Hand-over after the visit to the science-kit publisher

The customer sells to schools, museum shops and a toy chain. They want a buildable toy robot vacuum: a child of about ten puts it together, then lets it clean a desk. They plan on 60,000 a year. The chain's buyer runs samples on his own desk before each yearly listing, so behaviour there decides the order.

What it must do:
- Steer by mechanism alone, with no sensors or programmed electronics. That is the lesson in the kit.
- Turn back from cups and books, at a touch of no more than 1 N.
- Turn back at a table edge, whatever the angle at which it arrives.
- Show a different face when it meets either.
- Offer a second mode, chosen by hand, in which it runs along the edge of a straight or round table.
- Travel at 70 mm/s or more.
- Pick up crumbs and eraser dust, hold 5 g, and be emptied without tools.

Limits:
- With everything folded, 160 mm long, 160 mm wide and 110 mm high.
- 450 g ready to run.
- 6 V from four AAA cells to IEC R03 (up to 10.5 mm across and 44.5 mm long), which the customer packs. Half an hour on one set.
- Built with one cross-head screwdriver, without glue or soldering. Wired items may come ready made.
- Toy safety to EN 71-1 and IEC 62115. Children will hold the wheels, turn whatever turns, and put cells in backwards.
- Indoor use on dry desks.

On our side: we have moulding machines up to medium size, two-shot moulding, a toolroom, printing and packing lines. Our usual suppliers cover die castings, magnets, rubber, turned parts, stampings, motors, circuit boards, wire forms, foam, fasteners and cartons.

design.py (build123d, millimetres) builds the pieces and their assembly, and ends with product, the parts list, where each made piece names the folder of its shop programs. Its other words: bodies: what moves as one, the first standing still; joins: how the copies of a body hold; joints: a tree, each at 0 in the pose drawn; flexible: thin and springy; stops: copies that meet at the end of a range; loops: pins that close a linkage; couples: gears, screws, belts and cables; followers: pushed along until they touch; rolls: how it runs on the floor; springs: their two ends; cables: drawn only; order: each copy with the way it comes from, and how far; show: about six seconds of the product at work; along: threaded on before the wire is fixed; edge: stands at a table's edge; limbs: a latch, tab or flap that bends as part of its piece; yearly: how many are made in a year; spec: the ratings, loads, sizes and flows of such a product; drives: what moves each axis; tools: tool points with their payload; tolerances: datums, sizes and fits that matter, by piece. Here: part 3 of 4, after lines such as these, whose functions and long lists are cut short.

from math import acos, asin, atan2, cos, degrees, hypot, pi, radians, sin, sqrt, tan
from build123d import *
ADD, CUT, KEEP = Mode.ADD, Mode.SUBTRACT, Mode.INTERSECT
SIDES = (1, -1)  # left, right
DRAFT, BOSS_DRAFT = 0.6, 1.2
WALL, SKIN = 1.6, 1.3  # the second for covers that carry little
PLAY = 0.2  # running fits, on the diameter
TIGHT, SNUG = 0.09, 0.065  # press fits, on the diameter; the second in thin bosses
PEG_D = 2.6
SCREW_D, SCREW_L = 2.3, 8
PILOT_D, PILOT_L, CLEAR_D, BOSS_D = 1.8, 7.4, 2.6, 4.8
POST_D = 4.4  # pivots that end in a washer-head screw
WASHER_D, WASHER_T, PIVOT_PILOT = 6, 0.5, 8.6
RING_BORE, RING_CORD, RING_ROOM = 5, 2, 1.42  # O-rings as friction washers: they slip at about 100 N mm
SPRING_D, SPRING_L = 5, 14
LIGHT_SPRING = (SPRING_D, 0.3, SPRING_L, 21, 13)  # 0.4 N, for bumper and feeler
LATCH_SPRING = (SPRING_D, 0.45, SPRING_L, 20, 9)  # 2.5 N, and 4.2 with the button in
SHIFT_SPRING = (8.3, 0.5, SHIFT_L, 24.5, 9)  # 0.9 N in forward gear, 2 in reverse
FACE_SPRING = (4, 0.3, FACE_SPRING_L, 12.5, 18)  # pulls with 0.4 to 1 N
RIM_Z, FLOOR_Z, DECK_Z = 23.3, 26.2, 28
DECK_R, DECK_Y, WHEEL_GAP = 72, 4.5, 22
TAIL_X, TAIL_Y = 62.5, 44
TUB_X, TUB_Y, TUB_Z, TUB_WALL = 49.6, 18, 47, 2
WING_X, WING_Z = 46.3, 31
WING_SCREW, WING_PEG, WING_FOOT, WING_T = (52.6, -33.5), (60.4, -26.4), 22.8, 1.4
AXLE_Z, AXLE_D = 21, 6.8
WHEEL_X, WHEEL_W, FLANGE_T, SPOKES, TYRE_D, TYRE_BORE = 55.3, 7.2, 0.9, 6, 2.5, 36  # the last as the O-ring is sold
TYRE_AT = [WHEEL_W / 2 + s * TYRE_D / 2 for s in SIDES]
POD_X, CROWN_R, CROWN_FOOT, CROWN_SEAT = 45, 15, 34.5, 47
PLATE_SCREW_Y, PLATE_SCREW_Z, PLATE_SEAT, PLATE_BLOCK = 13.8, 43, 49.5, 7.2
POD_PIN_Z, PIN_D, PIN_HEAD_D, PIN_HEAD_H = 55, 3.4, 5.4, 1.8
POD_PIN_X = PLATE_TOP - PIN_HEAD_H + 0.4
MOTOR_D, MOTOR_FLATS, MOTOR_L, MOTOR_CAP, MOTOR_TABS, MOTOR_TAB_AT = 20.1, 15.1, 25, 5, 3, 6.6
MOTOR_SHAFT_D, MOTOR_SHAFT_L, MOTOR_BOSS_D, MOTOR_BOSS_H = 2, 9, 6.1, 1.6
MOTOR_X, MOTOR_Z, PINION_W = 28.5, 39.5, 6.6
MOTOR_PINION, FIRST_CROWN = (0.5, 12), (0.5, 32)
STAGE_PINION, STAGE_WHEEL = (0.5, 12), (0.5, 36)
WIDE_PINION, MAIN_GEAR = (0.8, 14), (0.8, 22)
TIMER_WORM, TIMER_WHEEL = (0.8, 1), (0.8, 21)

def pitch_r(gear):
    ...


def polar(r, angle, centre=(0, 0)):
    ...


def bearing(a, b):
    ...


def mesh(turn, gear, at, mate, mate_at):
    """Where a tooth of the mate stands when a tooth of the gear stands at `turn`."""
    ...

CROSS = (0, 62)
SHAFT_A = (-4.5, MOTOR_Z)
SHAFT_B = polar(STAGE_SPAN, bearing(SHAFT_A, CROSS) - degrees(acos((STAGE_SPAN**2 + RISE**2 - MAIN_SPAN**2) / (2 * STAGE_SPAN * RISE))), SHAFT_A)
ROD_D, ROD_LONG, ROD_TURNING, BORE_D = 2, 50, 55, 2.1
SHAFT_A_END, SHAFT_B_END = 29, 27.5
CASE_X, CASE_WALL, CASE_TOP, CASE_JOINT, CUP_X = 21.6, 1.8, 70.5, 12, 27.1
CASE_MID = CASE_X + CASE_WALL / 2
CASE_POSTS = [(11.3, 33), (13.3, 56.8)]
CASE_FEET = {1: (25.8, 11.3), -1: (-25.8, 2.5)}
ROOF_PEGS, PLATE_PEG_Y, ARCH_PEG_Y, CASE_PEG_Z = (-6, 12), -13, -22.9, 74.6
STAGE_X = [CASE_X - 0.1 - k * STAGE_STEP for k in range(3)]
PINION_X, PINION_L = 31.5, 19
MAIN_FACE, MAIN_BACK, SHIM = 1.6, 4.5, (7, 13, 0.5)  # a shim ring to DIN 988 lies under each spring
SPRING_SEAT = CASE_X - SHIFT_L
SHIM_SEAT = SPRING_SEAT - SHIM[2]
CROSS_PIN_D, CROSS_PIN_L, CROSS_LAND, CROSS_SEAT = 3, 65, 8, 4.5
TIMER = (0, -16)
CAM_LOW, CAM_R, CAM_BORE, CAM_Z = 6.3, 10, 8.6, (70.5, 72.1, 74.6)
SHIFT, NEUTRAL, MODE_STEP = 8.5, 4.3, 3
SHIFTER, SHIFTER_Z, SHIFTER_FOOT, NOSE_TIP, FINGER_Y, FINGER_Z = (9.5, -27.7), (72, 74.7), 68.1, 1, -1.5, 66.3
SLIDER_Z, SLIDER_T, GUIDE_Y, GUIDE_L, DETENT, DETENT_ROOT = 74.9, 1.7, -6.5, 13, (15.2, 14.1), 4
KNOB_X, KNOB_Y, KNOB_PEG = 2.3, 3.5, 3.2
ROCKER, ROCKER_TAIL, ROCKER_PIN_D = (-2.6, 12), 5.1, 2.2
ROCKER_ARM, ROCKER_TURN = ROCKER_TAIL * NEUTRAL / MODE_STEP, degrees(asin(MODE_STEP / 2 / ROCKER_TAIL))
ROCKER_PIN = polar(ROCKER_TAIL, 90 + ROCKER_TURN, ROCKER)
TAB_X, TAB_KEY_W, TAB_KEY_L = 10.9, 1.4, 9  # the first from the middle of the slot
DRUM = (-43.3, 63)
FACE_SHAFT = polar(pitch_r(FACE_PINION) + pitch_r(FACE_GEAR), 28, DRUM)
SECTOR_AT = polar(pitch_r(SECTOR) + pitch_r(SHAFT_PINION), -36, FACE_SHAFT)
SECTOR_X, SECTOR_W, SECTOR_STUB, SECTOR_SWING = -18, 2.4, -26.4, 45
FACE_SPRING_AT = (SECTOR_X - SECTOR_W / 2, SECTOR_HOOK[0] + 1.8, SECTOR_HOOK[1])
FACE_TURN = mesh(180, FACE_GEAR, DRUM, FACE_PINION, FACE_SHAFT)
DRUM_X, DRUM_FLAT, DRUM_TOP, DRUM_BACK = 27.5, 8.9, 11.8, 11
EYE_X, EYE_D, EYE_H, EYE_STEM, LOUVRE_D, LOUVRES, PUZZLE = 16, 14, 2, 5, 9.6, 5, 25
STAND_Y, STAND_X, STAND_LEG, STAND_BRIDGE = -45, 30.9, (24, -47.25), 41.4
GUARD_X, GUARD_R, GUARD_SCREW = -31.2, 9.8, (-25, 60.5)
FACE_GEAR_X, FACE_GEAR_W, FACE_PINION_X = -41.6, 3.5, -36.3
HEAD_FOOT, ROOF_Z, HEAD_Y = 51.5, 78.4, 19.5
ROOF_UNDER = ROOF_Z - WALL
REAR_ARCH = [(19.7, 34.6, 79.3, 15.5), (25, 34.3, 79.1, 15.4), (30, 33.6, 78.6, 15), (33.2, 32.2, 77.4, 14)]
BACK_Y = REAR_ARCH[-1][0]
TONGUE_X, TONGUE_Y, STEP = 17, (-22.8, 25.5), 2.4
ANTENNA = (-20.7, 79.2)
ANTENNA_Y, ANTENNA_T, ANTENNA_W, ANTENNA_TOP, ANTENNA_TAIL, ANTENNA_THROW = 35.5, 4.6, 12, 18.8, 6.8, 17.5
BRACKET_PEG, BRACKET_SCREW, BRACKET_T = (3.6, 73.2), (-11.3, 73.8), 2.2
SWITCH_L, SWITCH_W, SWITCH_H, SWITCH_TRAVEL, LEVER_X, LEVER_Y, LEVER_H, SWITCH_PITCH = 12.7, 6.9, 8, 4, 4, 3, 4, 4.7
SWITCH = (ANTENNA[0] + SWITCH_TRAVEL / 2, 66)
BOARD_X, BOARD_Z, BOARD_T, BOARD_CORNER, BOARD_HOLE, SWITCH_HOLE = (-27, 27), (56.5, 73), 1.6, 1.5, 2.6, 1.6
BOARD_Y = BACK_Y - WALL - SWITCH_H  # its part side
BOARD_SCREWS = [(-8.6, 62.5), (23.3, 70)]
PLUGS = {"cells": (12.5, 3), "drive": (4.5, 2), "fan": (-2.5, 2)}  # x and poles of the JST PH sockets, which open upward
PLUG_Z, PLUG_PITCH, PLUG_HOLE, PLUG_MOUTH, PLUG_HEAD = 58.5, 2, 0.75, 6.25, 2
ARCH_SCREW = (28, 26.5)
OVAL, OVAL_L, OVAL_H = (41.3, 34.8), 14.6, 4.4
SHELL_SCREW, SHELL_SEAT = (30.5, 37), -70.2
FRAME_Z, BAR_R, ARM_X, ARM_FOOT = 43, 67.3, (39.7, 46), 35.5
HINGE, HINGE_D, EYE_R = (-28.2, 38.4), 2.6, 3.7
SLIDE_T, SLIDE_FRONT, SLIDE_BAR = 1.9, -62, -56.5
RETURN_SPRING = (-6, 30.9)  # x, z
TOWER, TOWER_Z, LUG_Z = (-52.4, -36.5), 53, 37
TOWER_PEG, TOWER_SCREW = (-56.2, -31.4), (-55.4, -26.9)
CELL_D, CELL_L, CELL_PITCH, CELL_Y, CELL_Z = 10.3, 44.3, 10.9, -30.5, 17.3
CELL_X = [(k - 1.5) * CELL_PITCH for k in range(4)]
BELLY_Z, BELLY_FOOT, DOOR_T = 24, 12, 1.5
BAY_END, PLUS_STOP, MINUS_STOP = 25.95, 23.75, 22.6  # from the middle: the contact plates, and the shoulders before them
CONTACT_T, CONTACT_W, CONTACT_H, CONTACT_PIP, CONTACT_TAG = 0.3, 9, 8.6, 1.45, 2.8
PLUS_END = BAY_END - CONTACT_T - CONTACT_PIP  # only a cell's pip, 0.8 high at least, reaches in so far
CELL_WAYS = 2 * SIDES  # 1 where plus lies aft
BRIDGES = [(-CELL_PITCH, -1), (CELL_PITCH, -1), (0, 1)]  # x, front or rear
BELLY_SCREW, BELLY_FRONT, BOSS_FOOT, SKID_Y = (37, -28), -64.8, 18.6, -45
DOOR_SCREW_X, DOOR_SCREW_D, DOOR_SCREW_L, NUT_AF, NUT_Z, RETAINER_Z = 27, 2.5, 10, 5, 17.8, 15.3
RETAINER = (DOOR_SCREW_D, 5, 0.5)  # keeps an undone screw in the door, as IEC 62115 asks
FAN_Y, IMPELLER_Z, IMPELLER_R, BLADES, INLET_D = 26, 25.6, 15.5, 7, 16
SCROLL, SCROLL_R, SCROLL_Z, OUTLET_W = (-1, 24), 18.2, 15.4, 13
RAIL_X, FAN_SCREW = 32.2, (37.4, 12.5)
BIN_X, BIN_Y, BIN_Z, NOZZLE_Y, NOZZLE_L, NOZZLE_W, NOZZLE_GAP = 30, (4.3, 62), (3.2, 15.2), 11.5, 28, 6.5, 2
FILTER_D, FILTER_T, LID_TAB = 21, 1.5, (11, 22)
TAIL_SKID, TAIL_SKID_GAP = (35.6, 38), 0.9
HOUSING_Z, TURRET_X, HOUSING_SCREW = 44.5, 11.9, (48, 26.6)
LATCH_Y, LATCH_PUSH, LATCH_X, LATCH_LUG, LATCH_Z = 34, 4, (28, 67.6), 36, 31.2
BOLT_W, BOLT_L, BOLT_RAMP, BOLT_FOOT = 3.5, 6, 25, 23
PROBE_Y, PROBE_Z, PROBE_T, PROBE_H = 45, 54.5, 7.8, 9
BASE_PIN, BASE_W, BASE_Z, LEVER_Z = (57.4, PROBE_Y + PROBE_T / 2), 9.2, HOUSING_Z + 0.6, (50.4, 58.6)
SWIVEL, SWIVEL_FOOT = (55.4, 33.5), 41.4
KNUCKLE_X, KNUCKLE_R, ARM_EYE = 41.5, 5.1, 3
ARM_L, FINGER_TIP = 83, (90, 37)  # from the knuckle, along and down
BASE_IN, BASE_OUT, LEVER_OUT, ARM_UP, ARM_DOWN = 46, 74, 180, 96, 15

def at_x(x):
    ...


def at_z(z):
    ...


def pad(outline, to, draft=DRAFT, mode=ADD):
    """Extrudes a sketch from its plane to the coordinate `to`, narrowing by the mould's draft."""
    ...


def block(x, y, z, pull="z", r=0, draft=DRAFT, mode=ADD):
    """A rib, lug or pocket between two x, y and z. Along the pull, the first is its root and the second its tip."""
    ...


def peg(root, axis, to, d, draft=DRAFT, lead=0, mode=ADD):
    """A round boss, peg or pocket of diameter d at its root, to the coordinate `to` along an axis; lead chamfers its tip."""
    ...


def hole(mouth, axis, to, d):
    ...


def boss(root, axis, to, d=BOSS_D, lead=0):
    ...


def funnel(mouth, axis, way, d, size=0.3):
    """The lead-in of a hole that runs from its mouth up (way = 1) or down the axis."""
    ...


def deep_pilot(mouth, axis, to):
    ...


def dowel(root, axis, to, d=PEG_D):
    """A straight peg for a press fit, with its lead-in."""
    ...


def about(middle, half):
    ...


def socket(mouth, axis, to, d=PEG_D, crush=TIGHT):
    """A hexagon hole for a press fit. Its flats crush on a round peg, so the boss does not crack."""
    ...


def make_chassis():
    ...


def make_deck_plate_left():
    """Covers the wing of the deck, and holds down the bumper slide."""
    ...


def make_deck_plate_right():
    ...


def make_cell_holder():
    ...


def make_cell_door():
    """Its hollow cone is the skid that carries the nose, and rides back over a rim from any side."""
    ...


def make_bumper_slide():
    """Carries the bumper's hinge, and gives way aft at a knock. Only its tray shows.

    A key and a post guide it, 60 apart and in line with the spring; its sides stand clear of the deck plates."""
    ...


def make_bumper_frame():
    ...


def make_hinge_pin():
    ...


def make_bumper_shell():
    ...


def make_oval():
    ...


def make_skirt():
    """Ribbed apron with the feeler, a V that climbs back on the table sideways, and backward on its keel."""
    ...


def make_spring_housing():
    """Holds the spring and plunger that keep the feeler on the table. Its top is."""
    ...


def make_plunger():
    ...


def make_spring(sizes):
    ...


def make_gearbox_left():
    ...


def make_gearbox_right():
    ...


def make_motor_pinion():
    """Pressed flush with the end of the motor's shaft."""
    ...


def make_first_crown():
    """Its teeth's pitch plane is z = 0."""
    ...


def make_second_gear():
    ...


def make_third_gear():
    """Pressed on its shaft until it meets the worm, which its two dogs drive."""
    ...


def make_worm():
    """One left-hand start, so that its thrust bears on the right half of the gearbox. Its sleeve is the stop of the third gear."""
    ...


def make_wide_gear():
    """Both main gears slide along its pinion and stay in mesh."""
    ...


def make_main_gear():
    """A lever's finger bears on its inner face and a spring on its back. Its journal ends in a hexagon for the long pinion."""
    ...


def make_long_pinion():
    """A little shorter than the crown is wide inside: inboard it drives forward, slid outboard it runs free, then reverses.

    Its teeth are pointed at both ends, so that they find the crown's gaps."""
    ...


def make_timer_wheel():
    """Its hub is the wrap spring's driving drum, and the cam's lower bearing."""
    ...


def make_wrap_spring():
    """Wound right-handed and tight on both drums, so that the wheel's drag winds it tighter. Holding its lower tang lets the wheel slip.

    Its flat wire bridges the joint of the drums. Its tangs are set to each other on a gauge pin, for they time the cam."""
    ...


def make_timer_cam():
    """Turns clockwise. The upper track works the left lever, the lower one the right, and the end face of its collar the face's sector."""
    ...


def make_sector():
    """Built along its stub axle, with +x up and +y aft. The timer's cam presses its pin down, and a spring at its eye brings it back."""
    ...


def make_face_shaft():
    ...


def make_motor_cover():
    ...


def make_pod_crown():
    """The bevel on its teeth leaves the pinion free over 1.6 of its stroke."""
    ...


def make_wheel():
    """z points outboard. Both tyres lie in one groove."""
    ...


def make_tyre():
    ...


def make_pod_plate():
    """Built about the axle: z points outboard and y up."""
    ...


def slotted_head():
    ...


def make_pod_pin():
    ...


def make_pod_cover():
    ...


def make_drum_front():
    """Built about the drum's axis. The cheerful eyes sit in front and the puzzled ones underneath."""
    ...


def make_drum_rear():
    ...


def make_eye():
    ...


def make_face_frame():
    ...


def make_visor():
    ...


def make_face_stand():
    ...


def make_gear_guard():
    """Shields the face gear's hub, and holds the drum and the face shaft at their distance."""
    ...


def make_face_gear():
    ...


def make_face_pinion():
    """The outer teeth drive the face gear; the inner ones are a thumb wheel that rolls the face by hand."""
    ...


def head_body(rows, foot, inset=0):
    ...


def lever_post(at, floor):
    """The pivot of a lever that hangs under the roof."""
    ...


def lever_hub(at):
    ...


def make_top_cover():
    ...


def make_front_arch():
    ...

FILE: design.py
def make_rear_arch():
    foot, inside = HOUSING_Z, BACK_Y - WALL
    with BuildPart() as arch:
        add(head_body(REAR_ARCH, foot - 1))
        block(about(0, 40), (HEAD_Y, BACK_Y + 1), (foot, 90), "y", mode=KEEP)
        with BuildPart(mode=CUT):
            add(head_body([(y - (y < 20), *rest) for y, *rest in REAR_ARCH], foot - 1, 1.7))
            block(about(0, 40), (0, inside), (0, 90), mode=KEEP, draft=0)
        block(about(0, TONGUE_X + 0.2), (HEAD_Y, TONGUE_Y[1] + 0.15), (ROOF_UNDER - 1, 82), "y", mode=CUT)
        with BuildPart(mode=CUT):
            block(about(0, TONGUE_X + STEP), (0, TONGUE_Y[1] + STEP), (ROOF_Z - 2, 82), r=3.5, draft=0)
            block(about(0, 30), (HEAD_Y, BACK_Y), (ROOF_Z - 0.05, 85), "y", mode=KEEP)
        block(about(0, TURRET_X + 0.3), (BACK_Y, inside - 1), (foot - 2, DECK_Z + MOTOR_L + 2), "y", mode=CUT)  # over the fan motor
        # Feet, bosses and the switch's slot
        for s in SIDES:
            x, y = s * ARCH_SCREW[0], ARCH_SCREW[1]
            block(about(x, 2.2), (inside + 0.5, y - 2.6), (foot + 0.05, foot + 8.6), "y")
            hole((x, y, foot - 1), "z", foot + PILOT_L, PILOT_D)
            socket((ANTENNA[0] + s * BRACKET_PEG[0], BACK_Y, BRACKET_PEG[1]), "y", inside - 1)
        for x, z in BOARD_SCREWS:
            boss((x, inside + 0.5, z), "y", BOARD_Y, BOSS_D + 0.1)
            hole((x, BOARD_Y, z), "y", BOARD_Y + PILOT_L, PILOT_D)
        block(about(SWITCH[0], (LEVER_X + SWITCH_TRAVEL + 1) / 2), (BACK_Y, inside), about(SWITCH[1], (LEVER_Y + 1) / 2), "y", mode=CUT)
        peg((ANTENNA[0], BACK_Y, ANTENNA[1]), "y", BACK_Y - 2.1, 5.2, draft=15, mode=CUT)  # clears the antenna's screw
        x, z = BRACKET_SCREW
        block(about(x, 2.3), (inside + 0.5, BACK_Y + BRACKET_T - SCREW_L - 0.6), (z - 2.3, z + 3.3), "y")
        deep_pilot((x, BACK_Y, z), "y", BACK_Y - SCREW_L)
    return arch.part


def make_mode_knob():
    """Built about the middle of its underside."""
    with BuildPart() as knob:
        with BuildSketch(at_z(0)) as base:
            RectangleRounded(8.4, 15, 1.5)
            Rectangle(11.4, 4.6)
        pad(base, 1.2)
        with BuildPart() as grip:
            block(about(0, 2.1), about(0, 7.3), (1, 6))
            fillet(grip.edges().filter_by(Axis.X).group_by(Axis.Z)[-1], 2.6)
            for s in SIDES:
                with BuildPart(mode=CUT) as hollow:
                    block((s * 1, s * 4), about(0, 5.4), (7, 1.2))
                    fillet(hollow.edges().filter_by(lambda edge: edge.center().Z < 6), 0.9)
        block(about(0, 2), about(0, 5.15), (0, SLIDER_Z + SLIDER_T - ROOF_Z - 0.05), r=0.6, draft=0)
        for s in SIDES:
            dowel((0, s * KNOB_PEG, -1), "z", SLIDER_Z - ROOF_Z)
    return knob.part


def make_mode_tab():
    """Its notch faces -x and takes the knob's nose."""
    with BuildPart() as tab:
        with BuildSketch(at_z(0)) as outline:
            with BuildLine():
                Polyline((3, 6), (-4.6, 6), (-4.6, 2.5), (-3, 2.5), (-3, -2.5), (-4.6, -2.5), (-4.6, -6), (3, -6))
                ThreePointArc((3, -6), (4.8, 0), (3, 6))
            make_face()
            fillet(outline.vertices().filter_by(lambda v: abs(v.Y) > 5), 1)
        pad(outline, 1.2, 0)
        chamfer(tab.faces().sort_by(Axis.Z)[-1].edges(), 0.25)
        block(about(0, TAB_KEY_W / 2), about(0, TAB_KEY_L / 2), (0, -WALL + 0.05), r=0.43, draft=0)  # presses into the roof
        chamfer(tab.faces().sort_by(Axis.Z)[0].edges(), 0.25)
    return tab.part


def make_slider_plate():
    """Its fork takes the mode rocker's pin, and the arm beside it is the detent."""
    left, right = about(KNOB_X, 11)
    (bump, edge), (pin_x, pin_y) = DETENT, ROCKER_PIN
    front, rear, neck = GUIDE_Y - 3.5, ROCKER[1] - 3.2, (ROCKER[0] + 3.2, DETENT_ROOT)
    detent = [(neck[1], edge - 2.6), (bump + 1.2, edge - 2.6), (bump + 1.2, edge - 0.1), (neck[1], edge - 0.1)]
    fork = [(neck[1], pin_y + 3.4), (pin_x - 3.2, pin_y + 3.4), (pin_x - 3.2, ROCKER[1] + 3.2), (neck[0], ROCKER[1] + 3.2)]
    with BuildPart() as plate:
        with BuildSketch(at_z(SLIDER_Z)) as outline:
            Polygon((left, front), (right, front), (right, rear), (neck[1], rear), *detent, *fork, (neck[0], rear), (left, rear), align=None)
            with Locations(DETENT):
                Circle(0.9)
            with Locations((pin_x, pin_y - 1)):
                Rectangle(ROCKER_PIN_D + 0.15, 5.2, mode=CUT)
            with Locations((KNOB_X, GUIDE_Y)):
                Rectangle(GUIDE_L + MODE_STEP + 0.1, 1.6 + PLAY, mode=CUT)
            with Locations((KNOB_X, KNOB_Y - KNOB_PEG), (KNOB_X, KNOB_Y + KNOB_PEG)):
                RegularPolygon((PEG_D - TIGHT) / 2, 6, major_radius=False, rotation=30, mode=CUT)
        pad(outline, SLIDER_Z + SLIDER_T, 0)
    return plate.part


def make_mode_rocker():
    """Built about its pivot, with its pin on +x. In place 2 its finger holds the right half shaft out of gear."""
    low, top = SHIFTER_Z
    with BuildPart() as rocker:
        with BuildSketch(at_z(low)) as arm:
            Circle(3.4)
            with Locations(((ROCKER_TAIL - ROCKER_ARM) / 2, 0)):
                SlotCenterToCenter(ROCKER_TAIL + ROCKER_ARM, 3.2)
        pad(arm, top, 0)
        lever_hub((0, 0))
        dowel((ROCKER_TAIL, 0, top), "z", SLIDER_Z + SLIDER_T - 0.1, ROCKER_PIN_D)
        peg((-ROCKER_ARM, 0, low), "z", CROSS[1] + 2.2, ROCKER_PIN_D + 0.05, lead=0.5)
    return rocker.part


def make_lever_plate():
    """Bridges the gearbox, and keeps the timer's upper bearing and both shift levers at their distance."""
    (x, y), top = SHIFTER, SLIDER_Z + SLIDER_T
    half = [(x + 3.4, y - 3), (x + 3.4, y + 2), (CASE_X - 1, PLATE_PEG_Y - 2), (CASE_X - 1, PLATE_PEG_Y + 2), (4, TIMER[1] + 5)]
    with BuildPart() as plate:
        with BuildSketch(at_z(SLIDER_Z)) as outline:
            Polygon(*half, *[(-x, y) for x, y in half[::-1]], align=None)
            fillet(outline.vertices().group_by(Axis.Y)[0], 2.5)
        pad(outline, top, 0)
        block(about(TIMER[0], CAM_LOW - 0.5), about(TIMER[1], 1.5), (SLIDER_Z, CAM_Z[2] + 0.1), r=0.5)  # takes the cam's thrust
        peg((*TIMER, SLIDER_Z), "z", CAM_Z[2] - 3.4, CAM_BORE - 0.15, lead=0.4)
        peg((*TIMER, top), "z", CAM_Z[2] - 3.4, CAM_BORE - 3.4, mode=CUT)
        for s in SIDES:
            lever_post((s * x, y), top)
            block((s * (CASE_X - 3.2), s * (CASE_X - 0.8)), about(PLATE_PEG_Y, 1.5), (SLIDER_Z, SHIFTER_Z[0]))
            for end in (CASE_TOP, SLIDER_Z + 0.3):
                peg((s * CASE_MID, PLATE_PEG_Y, SLIDER_Z), "z", end, BOSS_D)
            socket((s * CASE_MID, PLATE_PEG_Y, CASE_TOP), "z", top, crush=SNUG)
            funnel((s * CASE_MID, PLATE_PEG_Y, CASE_TOP), "z", 1, PEG_D)
    return plate.part


def shift_lever(nose_z):
    """The left lever's form. It bows round the cam, its nose rides on a track, and its finger pushes a main gear outboard."""
    (low, top), inner, outer = SHIFTER_Z, CAM_R + 0.5, CAM_R + 3.7
    with BuildSketch(at_z(top)) as arm:
        with Locations(TIMER):
            Circle(outer)
            Circle(inner, mode=CUT)
        Polygon(TIMER, *[polar(30, angle, TIMER) for angle in (bearing(TIMER, SHIFTER), 0, 55)], align=None, mode=KEEP)
        with Locations(SHIFTER):
            Circle(3.4)
        Polygon(polar(inner + 0.02, 54, TIMER), polar(outer - 0.02, 40, TIMER), (2, FINGER_Y + 1.8), (0.2, FINGER_Y + 1.8), (0.2, FINGER_Y - 1.9), align=None)
    with BuildSketch(at_z(top)) as nose:
        with Locations((TIMER[0] + CAM_LOW + 3, TIMER[1])):
            SlotOverall(6, 2 * NOSE_TIP)
    with BuildPart() as lever:
        pad(arm, low, 0)
        with BuildPart():  # deeper where it clears the gear
            pad(arm, CAM_Z[0], 0)
            block(about(0, 20), (-40, -8.5), (CAM_Z[0], low), draft=0, mode=KEEP)
        pad(nose, nose_z, 0)
        lever_hub(SHIFTER)
        with BuildPart():
            peg((0, FINGER_Y, low), "z", FINGER_Z, 2 * MAIN_FACE, draft=0.5, lead=0.4)
            block((0.2, 4), about(FINGER_Y, 3), (low, FINGER_Z), mode=KEEP)
    return lever.part


def make_shift_lever_left():
    """Its nose clears the lower track."""
    return shift_lever(CAM_Z[1] + 0.8)


def make_shift_lever_right():
    """Its nose reaches down to the lower track."""
    with BuildPart() as lever:
        add(shift_lever(CAM_Z[0]).mirror(Plane.YZ))
    return lever.part


def make_antenna():
    """Built about its pivot, with z aft. Its tail is a fork on the switch's lever."""
    tail, r = ANTENNA[1] - SWITCH[1], ANTENNA_W / 2
    with BuildPart() as antenna:
        with BuildSketch(at_z(0)) as blade:
            with Locations((0, ANTENNA_TOP - r)):
                Circle(r)
            Polygon((-r, ANTENNA_TOP - r), (-r, 3.6), (-4.2, 1.4), (4.2, 1.4), (r, 3.6), (r, ANTENNA_TOP - r), align=None)
            Circle(4.5)
        pad(blade, ANTENNA_T)
        with BuildSketch(at_z(0)) as hollow:
            with Locations((0, (ANTENNA_TOP + 2.6) / 2)):
                SlotOverall(ANTENNA_TOP - 5.4, ANTENNA_W - 2.8, rotation=90)
        pad(hollow, ANTENNA_T - 1.4, mode=CUT)
        with BuildSketch(at_z(ANTENNA_T - 1.4)) as filament:
            zigzag = [(0.8 * (-1) ** k, 5.6 + 1.45 * k) for k in range(8)]
            Polygon(*[(x + 0.75, y) for x, y in zigzag], *[(x - 0.75, y) for x, y in zigzag[::-1]], align=None)
        pad(filament, 1.4, 0)
        peg((0, 0, ANTENNA_T), "z", 7.6, BOSS_D)
        peg((0, 0, 0), "z", BACK_Y + WASHER_T - ANTENNA_Y, POST_D)  # journal, on which the screw's washer seats
        deep_pilot((0, 0, BACK_Y + WASHER_T - ANTENNA_Y), "z", 6.8)
        block(about(0, ANTENNA_TAIL / 2), (-tail + 3.4, -2), (0, 2), draft=0)
        for s in SIDES:
            block((s * 2.6, s * 4.4), (-tail, -tail + 5.4), (0, 2), draft=0)
            peg((s * (LEVER_X / 2 + 1.45), -tail, 0), "z", 2, 2.6, draft=0)
            peg((s * (LEVER_X / 2 + 1.45), -tail, 0), "z", BACK_Y + 0.2 - ANTENNA_Y, 2.6, draft=0)
    return antenna.part


def make_antenna_bracket():
    """Built about the antenna's pivot, with z aft from the arch."""
    low, lug = BRACKET_PEG[1] - ANTENNA[1], (ANTENNA[0] - BRACKET_SCREW[0], BRACKET_SCREW[1] - ANTENNA[1])
    with BuildPart() as bracket:
        with BuildSketch(at_z(0)) as outline:
            Circle(4.3)
            with Locations((0, low / 2)):
                Rectangle(8.6, -low)
            with Locations((0, low + 1.1)):
                RectangleRounded(2 * BRACKET_PEG[0] + 6.6, 6.2, 1)
            with Locations((lug[0] + 1.4, low + 1.3)):
                RectangleRounded(8.4, 6.6, 2)
        pad(outline, BRACKET_T)
        hole((*lug, 0), "z", BRACKET_T, CLEAR_D)
        hole((0, 0, 0), "z", 3, POST_D + PLAY)
        hole((0, 0, 0), "z", WASHER_T + 0.15, WASHER_D + PLAY)
        for s in SIDES:
            dowel((s * BRACKET_PEG[0], low, 0), "z", -2.4)
            with Locations(Rot(0, 0, ANTENNA_THROW * (s - 1) / 2)):  # stops for off and on
                dowel((s * ((ANTENNA_TAIL + PEG_D) / 2 + 0.03), -4.8, 1), "z", 4.2)
    return bracket.part


def make_switch_board():
    """Built about the switch, which stands on its upper side; the sockets lie on the other."""
    with BuildPart() as board:
        with BuildSketch(at_z(0)) as outline:
            with Locations((sum(BOARD_X) / 2 - SWITCH[0], SWITCH[1] - sum(BOARD_Z) / 2)):
                RectangleRounded(BOARD_X[1] - BOARD_X[0], BOARD_Z[1] - BOARD_Z[0], BOARD_CORNER)
            with Locations(*[(x - SWITCH[0], SWITCH[1] - z) for x, z in BOARD_SCREWS]):
                Circle(BOARD_HOLE / 2, mode=CUT)
            with GridLocations(SWITCH_PITCH, 0, 3, 1):
                Circle(SWITCH_HOLE / 2, mode=CUT)
            for x, poles in PLUGS.values():
                with Locations((x - SWITCH[0], SWITCH[1] - PLUG_Z)):
                    with GridLocations(PLUG_PITCH, 0, poles, 1):
                        Circle(PLUG_HOLE / 2, mode=CUT)
        pad(outline, BOARD_T, 0)
    return board.part

# Rear housing, and the suction unit under it


def make_rear_housing():
    roof, motor_top, wall_y = HOUSING_Z - SKIN, DECK_Z + MOTOR_L, FAN_Y + MOTOR_FLATS / 2
    with BuildPart() as housing:
        for inset, edge, mode in ((0, 2.8, ADD), (SKIN, 1.2, CUT)):
            with BuildPart(mode=mode) as form:
                block(about(0, TAIL_X - 0.2 - inset), (WHEEL_GAP + 0.2 + inset, TAIL_Y - 0.2 - inset), (DECK_Z, HOUSING_Z - inset), r=3.8 - inset)
                fillet(form.edges().group_by(Axis.Z)[-1], edge)
                block(about(0, 34.6 - inset), (TUB_Y + 0.1 - inset, BACK_Y), (DECK_Z, HOUSING_Z - inset))
        # Turret over the fan motor
        block(about(0, TURRET_X), (TUB_Y + 0.5, wall_y + 2), (roof, motor_top + WALL))
        block(about(0, MOTOR_D / 2 + 0.25), (TUB_Y - 1, wall_y + 0.25), (roof - 0.1, motor_top + 0.05), mode=CUT)
        block(about(0, MOTOR_TAB_AT + 1.4), (TUB_Y - 2, FAN_Y + MOTOR_BOSS_D / 2 + 0.3), (motor_top, motor_top + WALL), r=1, mode=CUT)  # open ahead, for the lead and its plug
        for s in SIDES:
            x, y = s * HOUSING_SCREW[0], HOUSING_SCREW[1]
            peg((x, y, roof), "z", DECK_Z, BOSS_D + 0.2)
            block(about(x, BOSS_D / 2), (WHEEL_GAP + 1, y), (roof, DECK_Z))
            deep_pilot((x, y, DECK_Z), "z", roof - 1)
            hole((s * ARCH_SCREW[0], ARCH_SCREW[1], roof), "z", HOUSING_Z, CLEAR_D)
        block((TAIL_X - 4, TAIL_X + 1), about(LATCH_Y, 3.25), (DECK_Z, LATCH_Z + 3), mode=CUT)
        block(about(LATCH_LUG + 3, 0.7), about(LATCH_Y, 4), (roof, LATCH_Z + 4.2))  # holds the latch down
        peg((*SWIVEL, roof + 0.5), "z", SWIVEL_FOOT, RING_BORE + 3.7 * RING_CORD)  # bearing of the probe's base
        hole((*SWIVEL, SWIVEL_FOOT), "z", HOUSING_Z, POST_D + 0.1)
        hole((*SWIVEL, BASE_Z - RING_ROOM), "z", HOUSING_Z, RING_BORE + 2.4 * RING_CORD)
    return housing.part


def make_bin_latch():
    inner, outer = LATCH_X
    low, seat = DECK_Z + 0.05, LATCH_LUG + SPRING_L
    with BuildPart() as latch:
        block((inner, seat + 1.6), about(LATCH_Y, 4.2), (low, LATCH_Z + 4))
        block((LATCH_LUG - 1.85, seat + 0.03), about(LATCH_Y, 2.75), (low, LATCH_Z + 2.7), mode=CUT)
        block((inner - 1, inner + 4.4), about(LATCH_Y, 5), (LATCH_Z + 4, low + 2), mode=CUT)
        with BuildPart() as button:
            block((seat + 1.2, outer), about(LATCH_Y, 3.05), (low, LATCH_Z + 2.8), r=0.8)
            fillet(button.edges().group_by(Axis.Z)[-1], 0.6)
        block((seat + 2.8, outer - WALL), about(LATCH_Y, 1.6), (low, LATCH_Z + 1.3), mode=CUT)
        with BuildSketch(at_z(low)) as bolt:  # its ramp lets the bin push it aside
            front, rear = about(LATCH_Y, BOLT_L / 2)
            tip = inner + BOLT_W - (BOLT_L - 0.9) * tan(radians(BOLT_RAMP))
            Polygon((inner, front), (inner + BOLT_W, front), (inner + BOLT_W, front + 0.9), (tip, rear), (inner, rear), align=None)
        pad(bolt, BOLT_FOOT)
    return latch.part


def scroll_outline(z, grow):
    with BuildSketch(at_z(z)) as outline:
        with Locations(SCROLL):
            Circle(SCROLL_R + grow)
        with Locations((SCROLL[0] - SCROLL_R - grow, SCROLL[1])):
            Rectangle(OUTLET_W + 2 * grow, TAIL_Y - SCROLL[1] + (grow == 0) - 0.3, align=Align.MIN)
    return outline


def make_fan_housing():
    """The scroll, which blows aft, the rails of the bin, and two tail skids that keep the robot from rearing."""
    floor, ledge = SCROLL_Z + 1.4, BIN_Z[1] - 2.1
    front = BIN_Y[0] - 0.05
    with BuildPart() as housing:
        pad(scroll_outline(SCROLL_Z, 1.5), FLOOR_Z)
        for s in SIDES:
            block((s * RAIL_X, s * (RAIL_X + 1.7)), (front - WALL, TAIL_Y - 2), (ledge - 1.4, FLOOR_Z))
            for ends in ((front + 4, 20.5), (26.5, TAIL_Y - 2.3)):
                block((s * (BIN_X + 0.3), s * (RAIL_X + 0.8)), ends, (ledge - 1.4, ledge))
            x, y = s * FAN_SCREW[0], FAN_SCREW[1]
            block((s * (RAIL_X + 0.8), x + s * 3.9), about(y, 3.9), (ledge - 1.4, BOSS_FOOT), r=0.6)
            block(about(x, 2.6), about(y, 2.6), (ledge - 1.4, BOSS_FOOT - WALL), r=1, mode=CUT)
            hole((x, y, BOSS_FOOT), "z", BOSS_FOOT - WALL, CLEAR_D)
            x, y = s * TAIL_SKID[0], TAIL_SKID[1]
            peg((x, y, ledge - 1.4), "z", BOSS_FOOT, 6.2)
            with BuildPart() as skid:
                peg((x, y, ledge - 1.4), "z", TAIL_SKID_GAP, 6.2)
                fillet(skid.edges().sort_by(Axis.Z)[0], 2.5)
            peg((x, y, BOSS_FOOT), "z", TAIL_SKID_GAP + 2, 3.2, mode=CUT)
        block(about(0, RAIL_X + 1), (front - WALL, front), (ledge - 1.4, floor))
        for ends in ((front - 1, front + 3.5), (21, 26)):
            block(about(0, RAIL_X + 1), ends, (SCROLL_Z, floor))
        pad(scroll_outline(FLOOR_Z, 0), floor, mode=CUT)
        hole((0, FAN_Y, SCROLL_Z), "z", floor, INLET_D)
        block(about(SCROLL[0] - SCROLL_R + OUTLET_W / 2, 0.7), (TAIL_Y - 3, TAIL_Y - 0.6), (floor, FLOOR_Z))  # keeps fingers out
    return housing.part


def make_impeller():
    """z = 0 is the top of its back plate. It turns clockwise seen from above."""
    depth = IMPELLER_Z - SCROLL_Z - 2
    with BuildPart() as impeller:
        peg((0, 0, 0), "z", -1.2, 2 * IMPELLER_R, draft=0)
        peg((0, 0, -1.2), "z", -6.6, 5.8, draft=4)
        with BuildSketch(at_z(-1.2)) as blades:
            with BuildLine(mode=Mode.PRIVATE) as camber:
                ThreePointArc(polar(INLET_D / 2 - 0.6, 0), polar(11.4, 18), polar(IMPELLER_R - 0.9, 34))
            with PolarLocations(0, BLADES):
                SlotArc(camber.edges()[0], 1.3)
        pad(blades, -depth, BOSS_DRAFT)
        socket((0, 0, 0), "z", -6.6, MOTOR_SHAFT_D, SNUG)
        funnel((0, 0, 0), "z", -1, MOTOR_SHAFT_D)
    return impeller.part


def make_dust_bin():
    """Slides out aft on its rails."""
    (front, rear), (bottom, top) = BIN_Y, BIN_Z
    with BuildPart() as tray:
        block(about(0, BIN_X), BIN_Y, (top, bottom), r=3)
        fillet(tray.edges().group_by(Axis.Z)[0], 1.8)
        block(about(0, RAIL_X - 0.1), (front + 2, rear - 1), (top, top - 2))
        block(about(0, BIN_X - 2.1), (front + 2.1, rear - 2.1), (top, bottom + 1.4), r=1.3, mode=CUT)
        block(about(0, BIN_X - 1.3), (front + 1.3, rear - 1.3), (top, top - 1.4), r=1.8, draft=0, mode=CUT)  # seat of the lid
        # The nozzle, and the snorkel that keeps the dirt from falling back
        block(about(0, NOZZLE_L / 2 + 1.3), about(NOZZLE_Y, NOZZLE_W / 2 + 1.25), (bottom + 1, bottom + 6.4), r=2)
        block(about(0, NOZZLE_L / 2 + 1.3), about(NOZZLE_Y, NOZZLE_W / 2 + 1.25), (bottom + 1, NOZZLE_GAP), r=2)
        block(about(0, NOZZLE_L / 2), about(NOZZLE_Y, NOZZLE_W / 2), (NOZZLE_GAP, bottom + 6.4), r=1, mode=CUT)
        block((BIN_X - 0.5, RAIL_X - 0.5), (LATCH_Y - BOLT_L / 2 - 4, LATCH_Y - BOLT_L / 2 - 0.1), (top, FLOOR_Z - 0.6), r=0.5)  # the bolt stands behind it, close under its guide
        block((LID_TAB[0] - 0.3, LID_TAB[1] + 0.3), (rear - 2, rear + 1), (top, top - 1.4), draft=0, mode=CUT)  # notch for the lid's tab
        block(about(0, 8), (rear - 1.2, rear + 3), (top, top - WALL), r=0.7)  # finger grip
    return tray.part


def make_bin_lid():
    """Lies loose in the bin's rim and lifts off by its tab."""
    (front, rear), top, inset = BIN_Y, BIN_Z[1], 1.45
    with BuildPart() as lid:
        block(about(0, BIN_X - inset), (front + inset, rear - inset), (top, top - 1.4), r=1.7, draft=0)
        block(LID_TAB, (rear - 4, rear + 4), (top, top - 1.4), r=1.5, draft=0)
        peg((0, FAN_Y, top - 1.4), "z", top - 3, FILTER_D + 1.8)
        hole((0, FAN_Y, top - 3), "z", top - 1.4, FILTER_D - 0.6)
        with BuildSketch(at_z(top)) as grille:
            for k in range(-2, 3):
                with Locations((3.2 * k, FAN_Y)):
                    SlotOverall(2 * sqrt((INLET_D / 2) ** 2 - (3.2 * k) ** 2) - 0.6, 2.1, rotation=90)
        pad(grille, top - 1.4, 0, CUT)
    return lid.part


def make_filter():
    """Open-cell foam, through which the fan draws 0.7 litres a second: 4 m/s in the nozzle."""
    with BuildPart() as foam:
        peg((0, 0, 0), "z", FILTER_T, FILTER_D, draft=0)
    return foam.part


# Probe


def make_probe_base():
    """Built about its pin, with its ribbed nose toward -y."""
    knee, top, face, half = LEVER_Z[0] - RING_ROOM, 57.4, -PROBE_T / 2 - 0.1, BASE_W / 2
    x, y = SWIVEL[0] - BASE_PIN[0], SWIVEL[1] - BASE_PIN[1]
    with BuildPart() as base:
        with BuildSketch(at_x(-half)) as side:
            Polygon((face - 8, BASE_Z), (4.6, BASE_Z), (4.6, knee), (face, knee), (face, top), (face - 8, top), align=None)
            fillet(side.vertices().group_by(Axis.X)[-1].sort_by(Axis.Y)[0], 1.6)
            fillet(side.vertices().group_by(Axis.Y)[-1], 2.5)
        pad(side, half, 0.5)
        fillet(base.faces().sort_by(Axis.X)[-1].edges(), 0.4)
        block((half, -half), (face - 1.1, face + 1), (knee, LEVER_Z[0] + 1.3), "x", mode=CUT)  # room for the friction ring
        block((-half, x - 4.4), about(y, 4), (BASE_Z, BASE_Z + 1.4), "x", draft=0)  # bears on the lower ring
        block((-half, half - WALL), (face - 6.4, face - WALL - 0.9), (BASE_Z + WALL, top - WALL), "x", mode=CUT)
        block((-half, half - 2.6), (face - 15.6, face - 7.5), (BASE_Z, top - 1.6), "x", r=0.6)
        for k in range(4):
            with BuildPart() as fin:
                block((-half, half - 1.1), (face - 16.6, face - 6.8), about(BASE_Z + 1.5 + 3.1 * k, 0.65), "x")
                fillet(fin.edges().filter_by(Axis.Z).group_by(Axis.X)[-1].sort_by(Axis.Y)[0], 2.4)
        block((-half, half - 4.2), (face - 14, face - 8), (SWIVEL_FOOT + PIVOT_PILOT + 1.2, top - 3.2), "x", mode=CUT)
        hole((0, 0, BASE_Z), "z", knee, POST_D + 0.05)
        peg((x, y, BASE_Z + 0.5), "z", SWIVEL_FOOT, POST_D - 0.1, draft=0)  # journal
        hole((x, y, SWIVEL_FOOT), "z", SWIVEL_FOOT + PIVOT_PILOT, PILOT_D)
    return base.part


def make_probe_pin():
    with BuildPart() as pin:
        slotted_head()
        peg((0, 0, 0), "z", BASE_Z - LEVER_Z[1], POST_D + 0.1, lead=0.2)
        deep_pilot((0, 0, BASE_Z - LEVER_Z[1]), "z", -2)
    return pin.part


def make_probe_lever():
    x, y = BASE_PIN
    low, top = LEVER_Z
    tongue = (PROBE_Y + ARM_EYE + RING_ROOM, PROBE_Y + PROBE_T)
    with BuildPart() as lever:
        with BuildSketch(at_z(low)) as outline:
            with Locations((x, y)):
                Circle(PROBE_T / 2)
                Rectangle(x - KNUCKLE_X - KNUCKLE_R, PROBE_T, align=(Align.MAX, Align.CENTER))
            with Locations((KNUCKLE_X - 4, tongue[0])):  # tongue, behind the arm's eye
                Rectangle(4 + KNUCKLE_R, tongue[1] - tongue[0], align=Align.MIN)
        pad(outline, top, 0.5)
        peg((x, y, low), "z", low + 1, RING_BORE + 2 * RING_CORD - 0.2)  # bears on the friction ring
        for s in SIDES:
            block((x - 8.6, x - 3.6), (y + s * 0.55, y + s * 2.7), (top, low + WALL), mode=CUT)
        peg((x, y, top), "z", low, POST_D + 0.1 + PLAY, mode=CUT)
        hole((KNUCKLE_X, PROBE_Y, PROBE_Z), "y", tongue[1], POST_D + PLAY)
    return lever.part


def make_probe_knob():
    """Its stem is the arm's pivot."""
    with BuildPart() as knob:
        peg((0, 0, 0.2), "z", 3.6, 13)
        fillet(knob.edges().sort_by(Axis.Z)[-1], 1.8)
        peg((0, 0, 0.2), "z", 2.2, 10, mode=CUT)
        peg((0, 0, 2.2), "z", 0, 6.6)
        peg((0, 0, 0), "z", -PROBE_T, POST_D, lead=0.2)
        deep_pilot((0, 0, -PROBE_T), "z", 1.2)
    return knob.part


def make_probe_arm():
    """Built about its pivot, with z aft and y up: a channel, open behind. Its heel ends the drop; its finger hangs over the table's rim."""
    half = PROBE_H / 2
    heel = [polar(KNUCKLE_R / cos(radians(a)), 180 + ARM_DOWN + a) for a in (0, 32)]
    with BuildPart() as arm:
        with BuildSketch(at_z(0)) as eye:
            Circle(half)
            Polygon(polar(half, 170), *heel, (0, -half), (8, -half), (8, half), (0, half), align=None)
        pad(eye, ARM_EYE, 0)
        block((6.2, ARM_L), about(0, half), (0, PROBE_T), r=1)
        with BuildSketch(at_z(0)) as finger:
            x, y = FINGER_TIP
            Polygon((ARM_L - 8, -half + 1), (x - 2, -y), (x + 2, -y), (ARM_L - 0.5, -half + 1), align=None)
            fillet(finger.vertices().group_by(Axis.Y)[0], 1.5)
        pad(finger, 3)
        block((7.6, ARM_L - 1.4), about(0, half - 1.35), (PROBE_T, 1.5), mode=CUT)
        for x in range(20, ARM_L, 18):
            block(about(x, 0.6), about(0, half - 1), (1.5, PROBE_T - 2))
        hole((0, 0, 0), "z", ARM_EYE, POST_D + 0.1)
    return arm.part


# Bought pieces


def motor_can(width, top, bottom):
    with BuildSketch(at_z(top)) as outline:
        Circle(width / 2)
        Rectangle(width + 1, MOTOR_FLATS + width - MOTOR_D, mode=KEEP)
    pad(outline, bottom, 0)


def make_motor():
    with BuildPart() as motor:
        motor_can(MOTOR_D, 0, MOTOR_CAP - MOTOR_L)
        fillet(motor.faces().sort_by(Axis.Z)[-1].edges(), 0.9)
        motor_can(MOTOR_D - 1, MOTOR_CAP - MOTOR_L, -MOTOR_L)
        peg((0, 0, 0), "z", MOTOR_BOSS_H, MOTOR_BOSS_D, draft=0)
        hole((0, 0, MOTOR_BOSS_H), "z", -MOTOR_BOSS_H - 1, MOTOR_SHAFT_D + 0.04)
        peg((0, 0, -MOTOR_L), "z", -MOTOR_L - MOTOR_TABS / 2, MOTOR_BOSS_D, draft=0)
        for s in SIDES:
            block(about(s * MOTOR_TAB_AT, 0.2), about(0, 1), (-MOTOR_L, -MOTOR_L - MOTOR_TABS), draft=0)
    return motor.part


def make_motor_shaft():
    with BuildPart() as shaft:
        peg((0, 0, -MOTOR_BOSS_H - 0.9), "z", MOTOR_SHAFT_L, MOTOR_SHAFT_D, draft=0, lead=0.2)
    return shaft.part


def make_switch_body():
    with BuildPart() as body:
        block(about(0, SWITCH_L / 2 - 0.2), about(0, SWITCH_W / 2 - 0.2), (0, SWITCH_H), draft=0)
        block(about(0, SWITCH_L / 2), about(0, SWITCH_W / 2), (0.8, SWITCH_H), draft=0)
        block(about(0, (LEVER_X + SWITCH_TRAVEL) / 2 + 0.1), about(0, LEVER_Y / 2 + 0.1), (SWITCH_H, SWITCH_H - 1), draft=0, mode=CUT)
        for k in (-1, 0, 1):
            block(about(k * SWITCH_PITCH, 0.6), about(0, 0.2), (0, -3.2), draft=0)
    return body.part


def make_switch_lever():
    with BuildPart() as lever:
        block(about(-SWITCH_TRAVEL / 2, LEVER_X / 2), about(0, LEVER_Y / 2), (SWITCH_H - 0.95, SWITCH_H + LEVER_H), draft=0)
    return lever.part


def make_cell():
    with BuildPart() as cell:
        peg((0, 0, 0), "z", CELL_L - 1.2, CELL_D, draft=0)
        chamfer(cell.edges().filter_by(GeomType.CIRCLE), 0.4)
        peg((0, 0, CELL_L - 1.2), "z", CELL_L, 3.7, draft=0)
    return cell.part


def cross_recess(top):
    with BuildSketch(at_z(top)) as recess:
        Rectangle(2.4, 0.5)
        Rectangle(0.5, 2.4)
    pad(recess, top - 1.1, 0, CUT)


def make_screw(flange=0):
    """A pan-head tapping screw; for the pivots, with a washer formed under its head."""
    head = [(WASHER_D / 2, 0), (WASHER_D / 2, flange), (2.2, flange)] if flange else [(2.2, 0)]
    with BuildPart() as screw:
        with BuildSketch(Plane.XZ) as half:
            Polygon((0, -SCREW_L), (0.25, -SCREW_L), (SCREW_D / 2, 1.84 - SCREW_L), (SCREW_D / 2, 0), *head, (2.2, 1.1), (1.45, 1.9), (0, 1.9), align=None)
        revolve(half.sketch, Axis.Z)
        cross_recess(1.9)
    return screw.part


def make_door_screw():
    with BuildPart() as screw:
        peg((0, 0, 0), "z", -DOOR_SCREW_L, DOOR_SCREW_D, draft=0, lead=0.3)
        peg((0, 0, 0), "z", 2.1, 5, draft=0, lead=1.05)
        cross_recess(2.1)
    return screw.part


def make_nut():
    with BuildPart() as nut:
        with BuildSketch() as hexagon:
            RegularPolygon(NUT_AF / 2, 6, major_radius=False)
            Circle(DOOR_SCREW_D / 2, mode=CUT)
        pad(hexagon, 2, 0)
    return nut.part


def make_washer(bore, outside, thick):
    with BuildPart() as washer:
        peg((0, 0, 0), "z", thick, outside, draft=0)
        hole((0, 0, 0), "z", thick, bore)
    return washer.part


def make_contact(pip=None, coil=None):
    """A plated steel plate for AAA cells, with z toward them and y up: a pip for plus and a conical coil for minus, each at its x.

     Single plates have a solder tag."""
    places = [x for x in (pip, coil) if x is not None]
    reach = BAY_END + PLUS_END - CELL_L + 0.3
    with BuildPart() as contact:
        block(about(0, max(places) + CONTACT_W / 2), about(0, CONTACT_H / 2), (0, CONTACT_T), draft=0)
        if pip is not None:
            peg((pip, 0, CONTACT_T), "z", CONTACT_T + CONTACT_PIP, 3.9, draft=20)
            peg((pip, 0, 0), "z", CONTACT_PIP, 3.5, draft=20, mode=CUT)
        if coil is not None:
            peg((coil, 0, CONTACT_T), "z", reach, 7, draft=14)
            peg((coil, 0, CONTACT_T), "z", reach, 6, draft=14, mode=CUT)
        if len(places) == 1:
            top = BELLY_Z - CELL_Z
            block(about(CONTACT_TAG, 1.2), (0, top + CONTACT_T), (0, CONTACT_T), draft=0)
            block(about(CONTACT_TAG, 1.2), (top, top + CONTACT_T), (0, -3.5), draft=0)
    return contact.part


def make_socket(poles):
    """JST PH, side entry: z stands off the board and y runs toward its mouth."""
    half = poles * PLUG_PITCH / 2
    with BuildPart() as shell:
        block(about(0, half + 0.95), (-1.35, PLUG_MOUTH), (0, 4.8), draft=0)
        block(about(0, half + 0.4), (1.4, PLUG_MOUTH), (0.55, 3.95), draft=0, mode=CUT)
        block(about(0, half - 1.2), (2.4, PLUG_MOUTH), (3.95, 4.8), draft=0, mode=CUT)  # keyway
        for k in range(poles):
            block(about((k + 0.5) * PLUG_PITCH - half, 0.25), about(0, 0.25), (0, -3.4), draft=0)
    return shell.part


def make_plug(poles):
    half = poles * PLUG_PITCH / 2
    with BuildPart() as plug:
        block(about(0, half + 0.41), (1.4, PLUG_MOUTH), (0.54, 3.96), draft=0)
        block(about(0, half - 1.3), (2.6, PLUG_MOUTH), (3.96, 4.8), draft=0)
        block(about(0, half + 0.9), (PLUG_MOUTH, PLUG_MOUTH + PLUG_HEAD), (0.3, 4.8), draft=0)
    return plug.part


def make_ring():
    with BuildPart() as ring:
        Torus((RING_BORE + RING_CORD) / 2, RING_CORD / 2)
    return ring.part


def make_rod(d, length):
    with BuildPart() as rod:
        peg((0, 0, 0), "z", length, d, draft=0)
        chamfer(rod.edges().filter_by(GeomType.CIRCLE), d / 10)
    return rod.part


# Assembly

UP, DOWN, LEFT, RIGHT, AFT, AHEAD = (0, 0, 1), (0, 0, -1), (1, 0, 0), (-1, 0, 0), (0, 1, 0), (0, -1, 0)


def aim(origin, way, x_dir=None):
    return Plane(origin=origin, x_dir=x_dir, z_dir=way).location


def across(x, axis, side, turn=0):
    """Lays a piece's z across the body toward that side; its x stands `turn` degrees from aft toward up."""
    return aim((x, *axis), (side, 0, 0), (0, *polar(1, turn)))


# Every gear is turned so that its teeth stand in its mate's gaps
MAIN_TURN = 270
WIDE_TURN = mesh(MAIN_TURN, MAIN_GEAR, CROSS, WIDE_PINION, SHAFT_B)
THIRD_TURN = mesh(WIDE_TURN, STAGE_WHEEL, SHAFT_B, STAGE_PINION, SHAFT_A)
SECOND_TURN = mesh(THIRD_TURN, STAGE_WHEEL, SHAFT_A, STAGE_PINION, SHAFT_B)
FIRST_TURN = mesh(SECOND_TURN, STAGE_WHEEL, SHAFT_B, STAGE_PINION, SHAFT_A)
TIMER_TURN = 90 + 180 / TIMER_WHEEL[1]
MOTOR_TURN = 180 + FIRST_TURN * FIRST_CROWN[1] / MOTOR_PINION[1]

DRIVE_MOTOR = aim((MOTOR_X, -TUB_Y, MOTOR_Z), AFT, UP)
FAN_MOTOR = aim((0, FAN_Y, DECK_Z), DOWN, LEFT)
SWITCH_SEAT = aim((SWITCH[0], BOARD_Y, SWITCH[1]), AFT, LEFT)
PLUG_SEATS = {name: aim((x, BOARD_Y - BOARD_T, PLUG_Z), AHEAD, LEFT) for name, (x, poles) in PLUGS.items()}


def contact_seat(x, end):
    return aim((x, CELL_Y + end * BAY_END, CELL_Z), (0, -end, 0), LEFT)


# Where each screw's head bears, and the way it comes from. The pivots take washer-head screws.
PIVOTS = {
    "crowns": [((s * POD_X, 0, CROWN_SEAT + 0.2), UP) for s in SIDES],
    "sector": [((SECTOR_STUB, *SECTOR_AT), RIGHT)],
    "shift levers": [((s * SHIFTER[0], SHIFTER[1], SHIFTER_FOOT - 0.15), DOWN) for s in SIDES],
    "mode rocker": [((*ROCKER, SHIFTER_FOOT - 0.15), DOWN)],
    "probe base": [((*SWIVEL, SWIVEL_FOOT), DOWN)],
    "probe lever": [((*BASE_PIN, BASE_Z), DOWN)],
    "probe arm": [((KNUCKLE_X, PROBE_Y, PROBE_Z), AHEAD)],
    "antenna": [((ANTENNA[0], BACK_Y + WASHER_T, ANTENNA[1]), AHEAD)],
}
SCREWS = {
    "deck plates": [((s * WING_SCREW[0], WING_SCREW[1], WING_FOOT - WALL), DOWN) for s in SIDES],
    "tower": [((*TOWER_SCREW, WING_Z - WING_T), DOWN)],
    "bracket": [((BRACKET_SCREW[0], BACK_Y + BRACKET_T, BRACKET_SCREW[1]), AFT)],
    "gearbox": [((CASE_JOINT - 1 - WALL, *post), RIGHT) for post in CASE_POSTS],
    "gearbox feet": [((*CASE_FEET[s], FLOOR_Z), DOWN) for s in SIDES],
    "stand": [((s * STAND_LEG[0], STAND_LEG[1], FLOOR_Z), DOWN) for s in SIDES],
    "guard": [((GUARD_X - CASE_WALL, *GUARD_SCREW), RIGHT)],
    "shell": [((s * SHELL_SCREW[0], SHELL_SEAT + 1.8, SHELL_SCREW[1]), AFT) for s in SIDES],
    "left plate": [((PLATE_SEAT + WALL, end * PLATE_SCREW_Y, PLATE_SCREW_Z), LEFT) for end in SIDES],
    "right plate": [((-PLATE_SEAT - WALL, end * PLATE_SCREW_Y, PLATE_SCREW_Z), RIGHT) for end in SIDES],
    "board": [((x, BOARD_Y - BOARD_T, z), AHEAD) for x, z in BOARD_SCREWS],
    "rear arch": [((s * ARCH_SCREW[0], ARCH_SCREW[1], HOUSING_Z - SKIN), DOWN) for s in SIDES],
    "rear housing": [((s * HOUSING_SCREW[0], HOUSING_SCREW[1], FLOOR_Z), DOWN) for s in SIDES],
    "fan housing": [((s * FAN_SCREW[0], FAN_SCREW[1], BOSS_FOOT - WALL), DOWN) for s in SIDES],
    "holder": [((s * BELLY_SCREW[0], BELLY_SCREW[1], BOSS_FOOT - WALL), DOWN) for s in SIDES],
}

if __name__ == "__main__":
    hinge_pin, oval, ring, main_gear, long_pinion = make_hinge_pin(), make_oval(), make_ring(), make_main_gear(), make_long_pinion()
    pod_crown, wheel, tyre, pod_plate, pod_pin, pod_cover = make_pod_crown(), make_wheel(), make_tyre(), make_pod_plate(), make_pod_pin(), make_pod_cover()
    eye, mode_tab, motor, motor_shaft, cell = make_eye(), make_mode_tab(), make_motor(), make_motor_shaft(), make_cell()
    spring, shift_spring, bridge_contact = make_spring(LIGHT_SPRING), make_spring(SHIFT_SPRING), make_contact(CELL_PITCH / 2, -CELL_PITCH / 2)
    screw, pivot_screw, door_screw, nut, shim, retainer = make_screw(), make_screw(WASHER_T), make_door_screw(), make_nut(), make_washer(*SHIM), make_washer(*RETAINER)
    motor_socket, motor_plug = make_socket(PLUGS["drive"][1]), make_plug(PLUGS["drive"][1])
    assembly = Compound(children=[
        Location() * make_chassis(),  # Chassis-1
        Location() * make_deck_plate_left(),  # Left deck plate-1
        Location() * make_deck_plate_right(),  # Right deck plate-1
        Location() * make_cell_holder(),  # Cell holder-1
        Pos(0, CELL_Y, BELLY_FOOT) * make_cell_door(),  # Cell door-1
        *[aim((s * DOOR_SCREW_X, CELL_Y, BELLY_FOOT - DOOR_T), DOWN) * door_screw for s in SIDES],  # Door screw
        *[Pos(s * DOOR_SCREW_X, CELL_Y, RETAINER_Z) * retainer for s in SIDES],  # Retaining washer
        *[Pos(s * DOOR_SCREW_X, CELL_Y, NUT_Z) * nut for s in SIDES],  # Nut
        *[contact_seat(x, end) * bridge_contact for x, end in BRIDGES],  # Bridge contact
        contact_seat(CELL_X[0], 1) * make_contact(pip=0),  # Plus contact-1
        contact_seat(CELL_X[-1], 1) * make_contact(coil=0),  # Minus contact-1
        *[aim((x, CELL_Y + way * (PLUS_END - CELL_L), CELL_Z), (0, way, 0)) * cell for x, way in zip(CELL_X, CELL_WAYS)],  # Cell
        Location() * make_bumper_slide(),  # Bumper slide-1
        Location() * make_bumper_frame(),  # Bumper frame-1
        *[across(s * (ARM_X[1] + WALL), HINGE, s) * hinge_pin for s in SIDES],  # Hinge pin
        Location() * make_bumper_shell(),  # Bumper shell-1
        *[Location((0, 0, (1 - s) * OVAL[1]), (0, 90 - 90 * s, 0)) * oval for s in SIDES],  # Oval
        Location() * make_skirt(),  # Skirt-1
        Location() * make_spring_housing(),  # Spring housing-1
        Pos(*TOWER, LUG_Z) * make_plunger(),  # Plunger-1
        aim((RETURN_SPRING[0], SLIDE_BAR, RETURN_SPRING[1]), AFT) * spring,  # Spring-1
        Pos(*TOWER, TOWER_Z - SPRING_L) * spring,  # Spring-2
        aim((LATCH_LUG, LATCH_Y, LATCH_Z), LEFT) * make_spring(LATCH_SPRING),  # Latch spring-1
        *[seat * motor for seat in (DRIVE_MOTOR, FAN_MOTOR)],  # Motor
        *[seat * motor_shaft for seat in (DRIVE_MOTOR, FAN_MOTOR)],  # Motor shaft
        aim((MOTOR_X, -TUB_Y + MOTOR_SHAFT_L - PINION_W, MOTOR_Z), AFT, (cos(radians(MOTOR_TURN)), 0, sin(radians(MOTOR_TURN)))) * make_motor_pinion(),  # Motor pinion-1
        Location() * make_motor_cover(),  # Motor cover-1
        Location() * make_gearbox_left(),  # Left gearbox half-1
        Location() * make_gearbox_right(),  # Right gearbox half-1
        across(SHAFT_A_END, SHAFT_A, -1) * make_rod(ROD_D, ROD_TURNING),  # Turning shaft-1
        across(SHAFT_B_END, SHAFT_B, -1) * make_rod(ROD_D, ROD_LONG),  # Long shaft-1
        across(MOTOR_X - pitch_r(MOTOR_PINION), SHAFT_A, 1, FIRST_TURN) * make_first_crown(),  # First crown gear-1
        across(STAGE_X[0], SHAFT_B, -1, SECOND_TURN) * make_second_gear(),  # Second gear-1
        across(STAGE_X[1], SHAFT_A, -1, THIRD_TURN) * make_third_gear(),  # Third gear-1
        across(STAGE_X[2], SHAFT_B, -1, WIDE_TURN) * make_wide_gear(),  # Wide gear-1
        across(PINION_X + CROSS_SEAT, CROSS, -1) * make_rod(CROSS_PIN_D, CROSS_PIN_L),  # Cross shaft-1
        *[across(0, CROSS, s, MAIN_TURN) * main_gear for s in SIDES],  # Main gear
        *[across(s * PINION_X, CROSS, s, MAIN_TURN) * long_pinion for s in SIDES],  # Long pinion
        *[across(s * SHIM_SEAT, CROSS, s) * shim for s in SIDES],  # Shim
        *[across(s * SPRING_SEAT, CROSS, s) * shift_spring for s in SIDES],  # Shift spring
        across(0, SHAFT_A, 1, 180) * make_worm(),  # Worm-1
        Location((*TIMER, 0), TIMER_TURN) * make_timer_wheel(),  # Timer wheel-1
        Pos(*TIMER, 0) * make_wrap_spring(),  # Wrap spring-1
        Pos(*TIMER, 0) * make_timer_cam(),  # Timer cam-1
        Location() * make_lever_plate(),  # Lever plate-1
        Location() * make_shift_lever_left(),  # Left shift lever-1
        Location() * make_shift_lever_right(),  # Right shift lever-1
        across(SECTOR_X, SECTOR_AT, -1, 90) * make_sector(),  # Sector gear-1
        aim(FACE_SPRING_AT, AFT) * make_spring(FACE_SPRING),  # Face spring-1
        across(SECTOR_X + 0.2, FACE_SHAFT, -1, FACE_TURN) * make_face_shaft(),  # Face shaft-1
        across(FACE_PINION_X, FACE_SHAFT, -1, FACE_TURN) * make_face_pinion(),  # Face pinion-1
        across(FACE_GEAR_X, DRUM, -1, 180) * make_face_gear(),  # Face gear-1

        Location() * make_gear_guard(),  # Gear guard-1
        *[Location((s * POD_X, 0, 0), 90 - 90 * s) * pod_crown for s in SIDES],  # Pod crown gear
        *[across(s * WHEEL_X, (0, AXLE_Z), s, 90) * wheel for s in SIDES],  # Wheel
        *[across(s * (WHEEL_X + at), (0, AXLE_Z), s) * tyre for s in SIDES for at in TYRE_AT],  # Tyre
        *[across(0, (0, AXLE_Z), s, 90 - 90 * s) * pod_plate for s in SIDES],  # Pod plate
        *[across(s * POD_PIN_X, (0, POD_PIN_Z), s) * pod_pin for s in SIDES],  # Pod pin
        *[Rot(0, 0, 90 - 90 * s) * pod_cover for s in SIDES],  # Pod cover
        Pos(0, *DRUM) * make_drum_front(),  # Drum front-1
        Pos(0, *DRUM) * make_drum_rear(),  # Drum rear-1
        *[aim((s * EYE_X, DRUM[0] - DRUM_FLAT, DRUM[1]), AHEAD, LEFT) * eye for s in SIDES],  # Eye
        *[aim((s * EYE_X, DRUM[0], DRUM[1] - DRUM_FLAT), DOWN, (*polar(1, s * PUZZLE), 0)) * eye for s in SIDES],  # Puzzled eye
        Location() * make_face_frame(),  # Face frame-1
        Location() * make_visor(),  # Visor-1
        Location() * make_face_stand(),  # Face stand-1
        Location() * make_top_cover(),  # Top cover-1
        Location() * make_front_arch(),  # Front arch-1
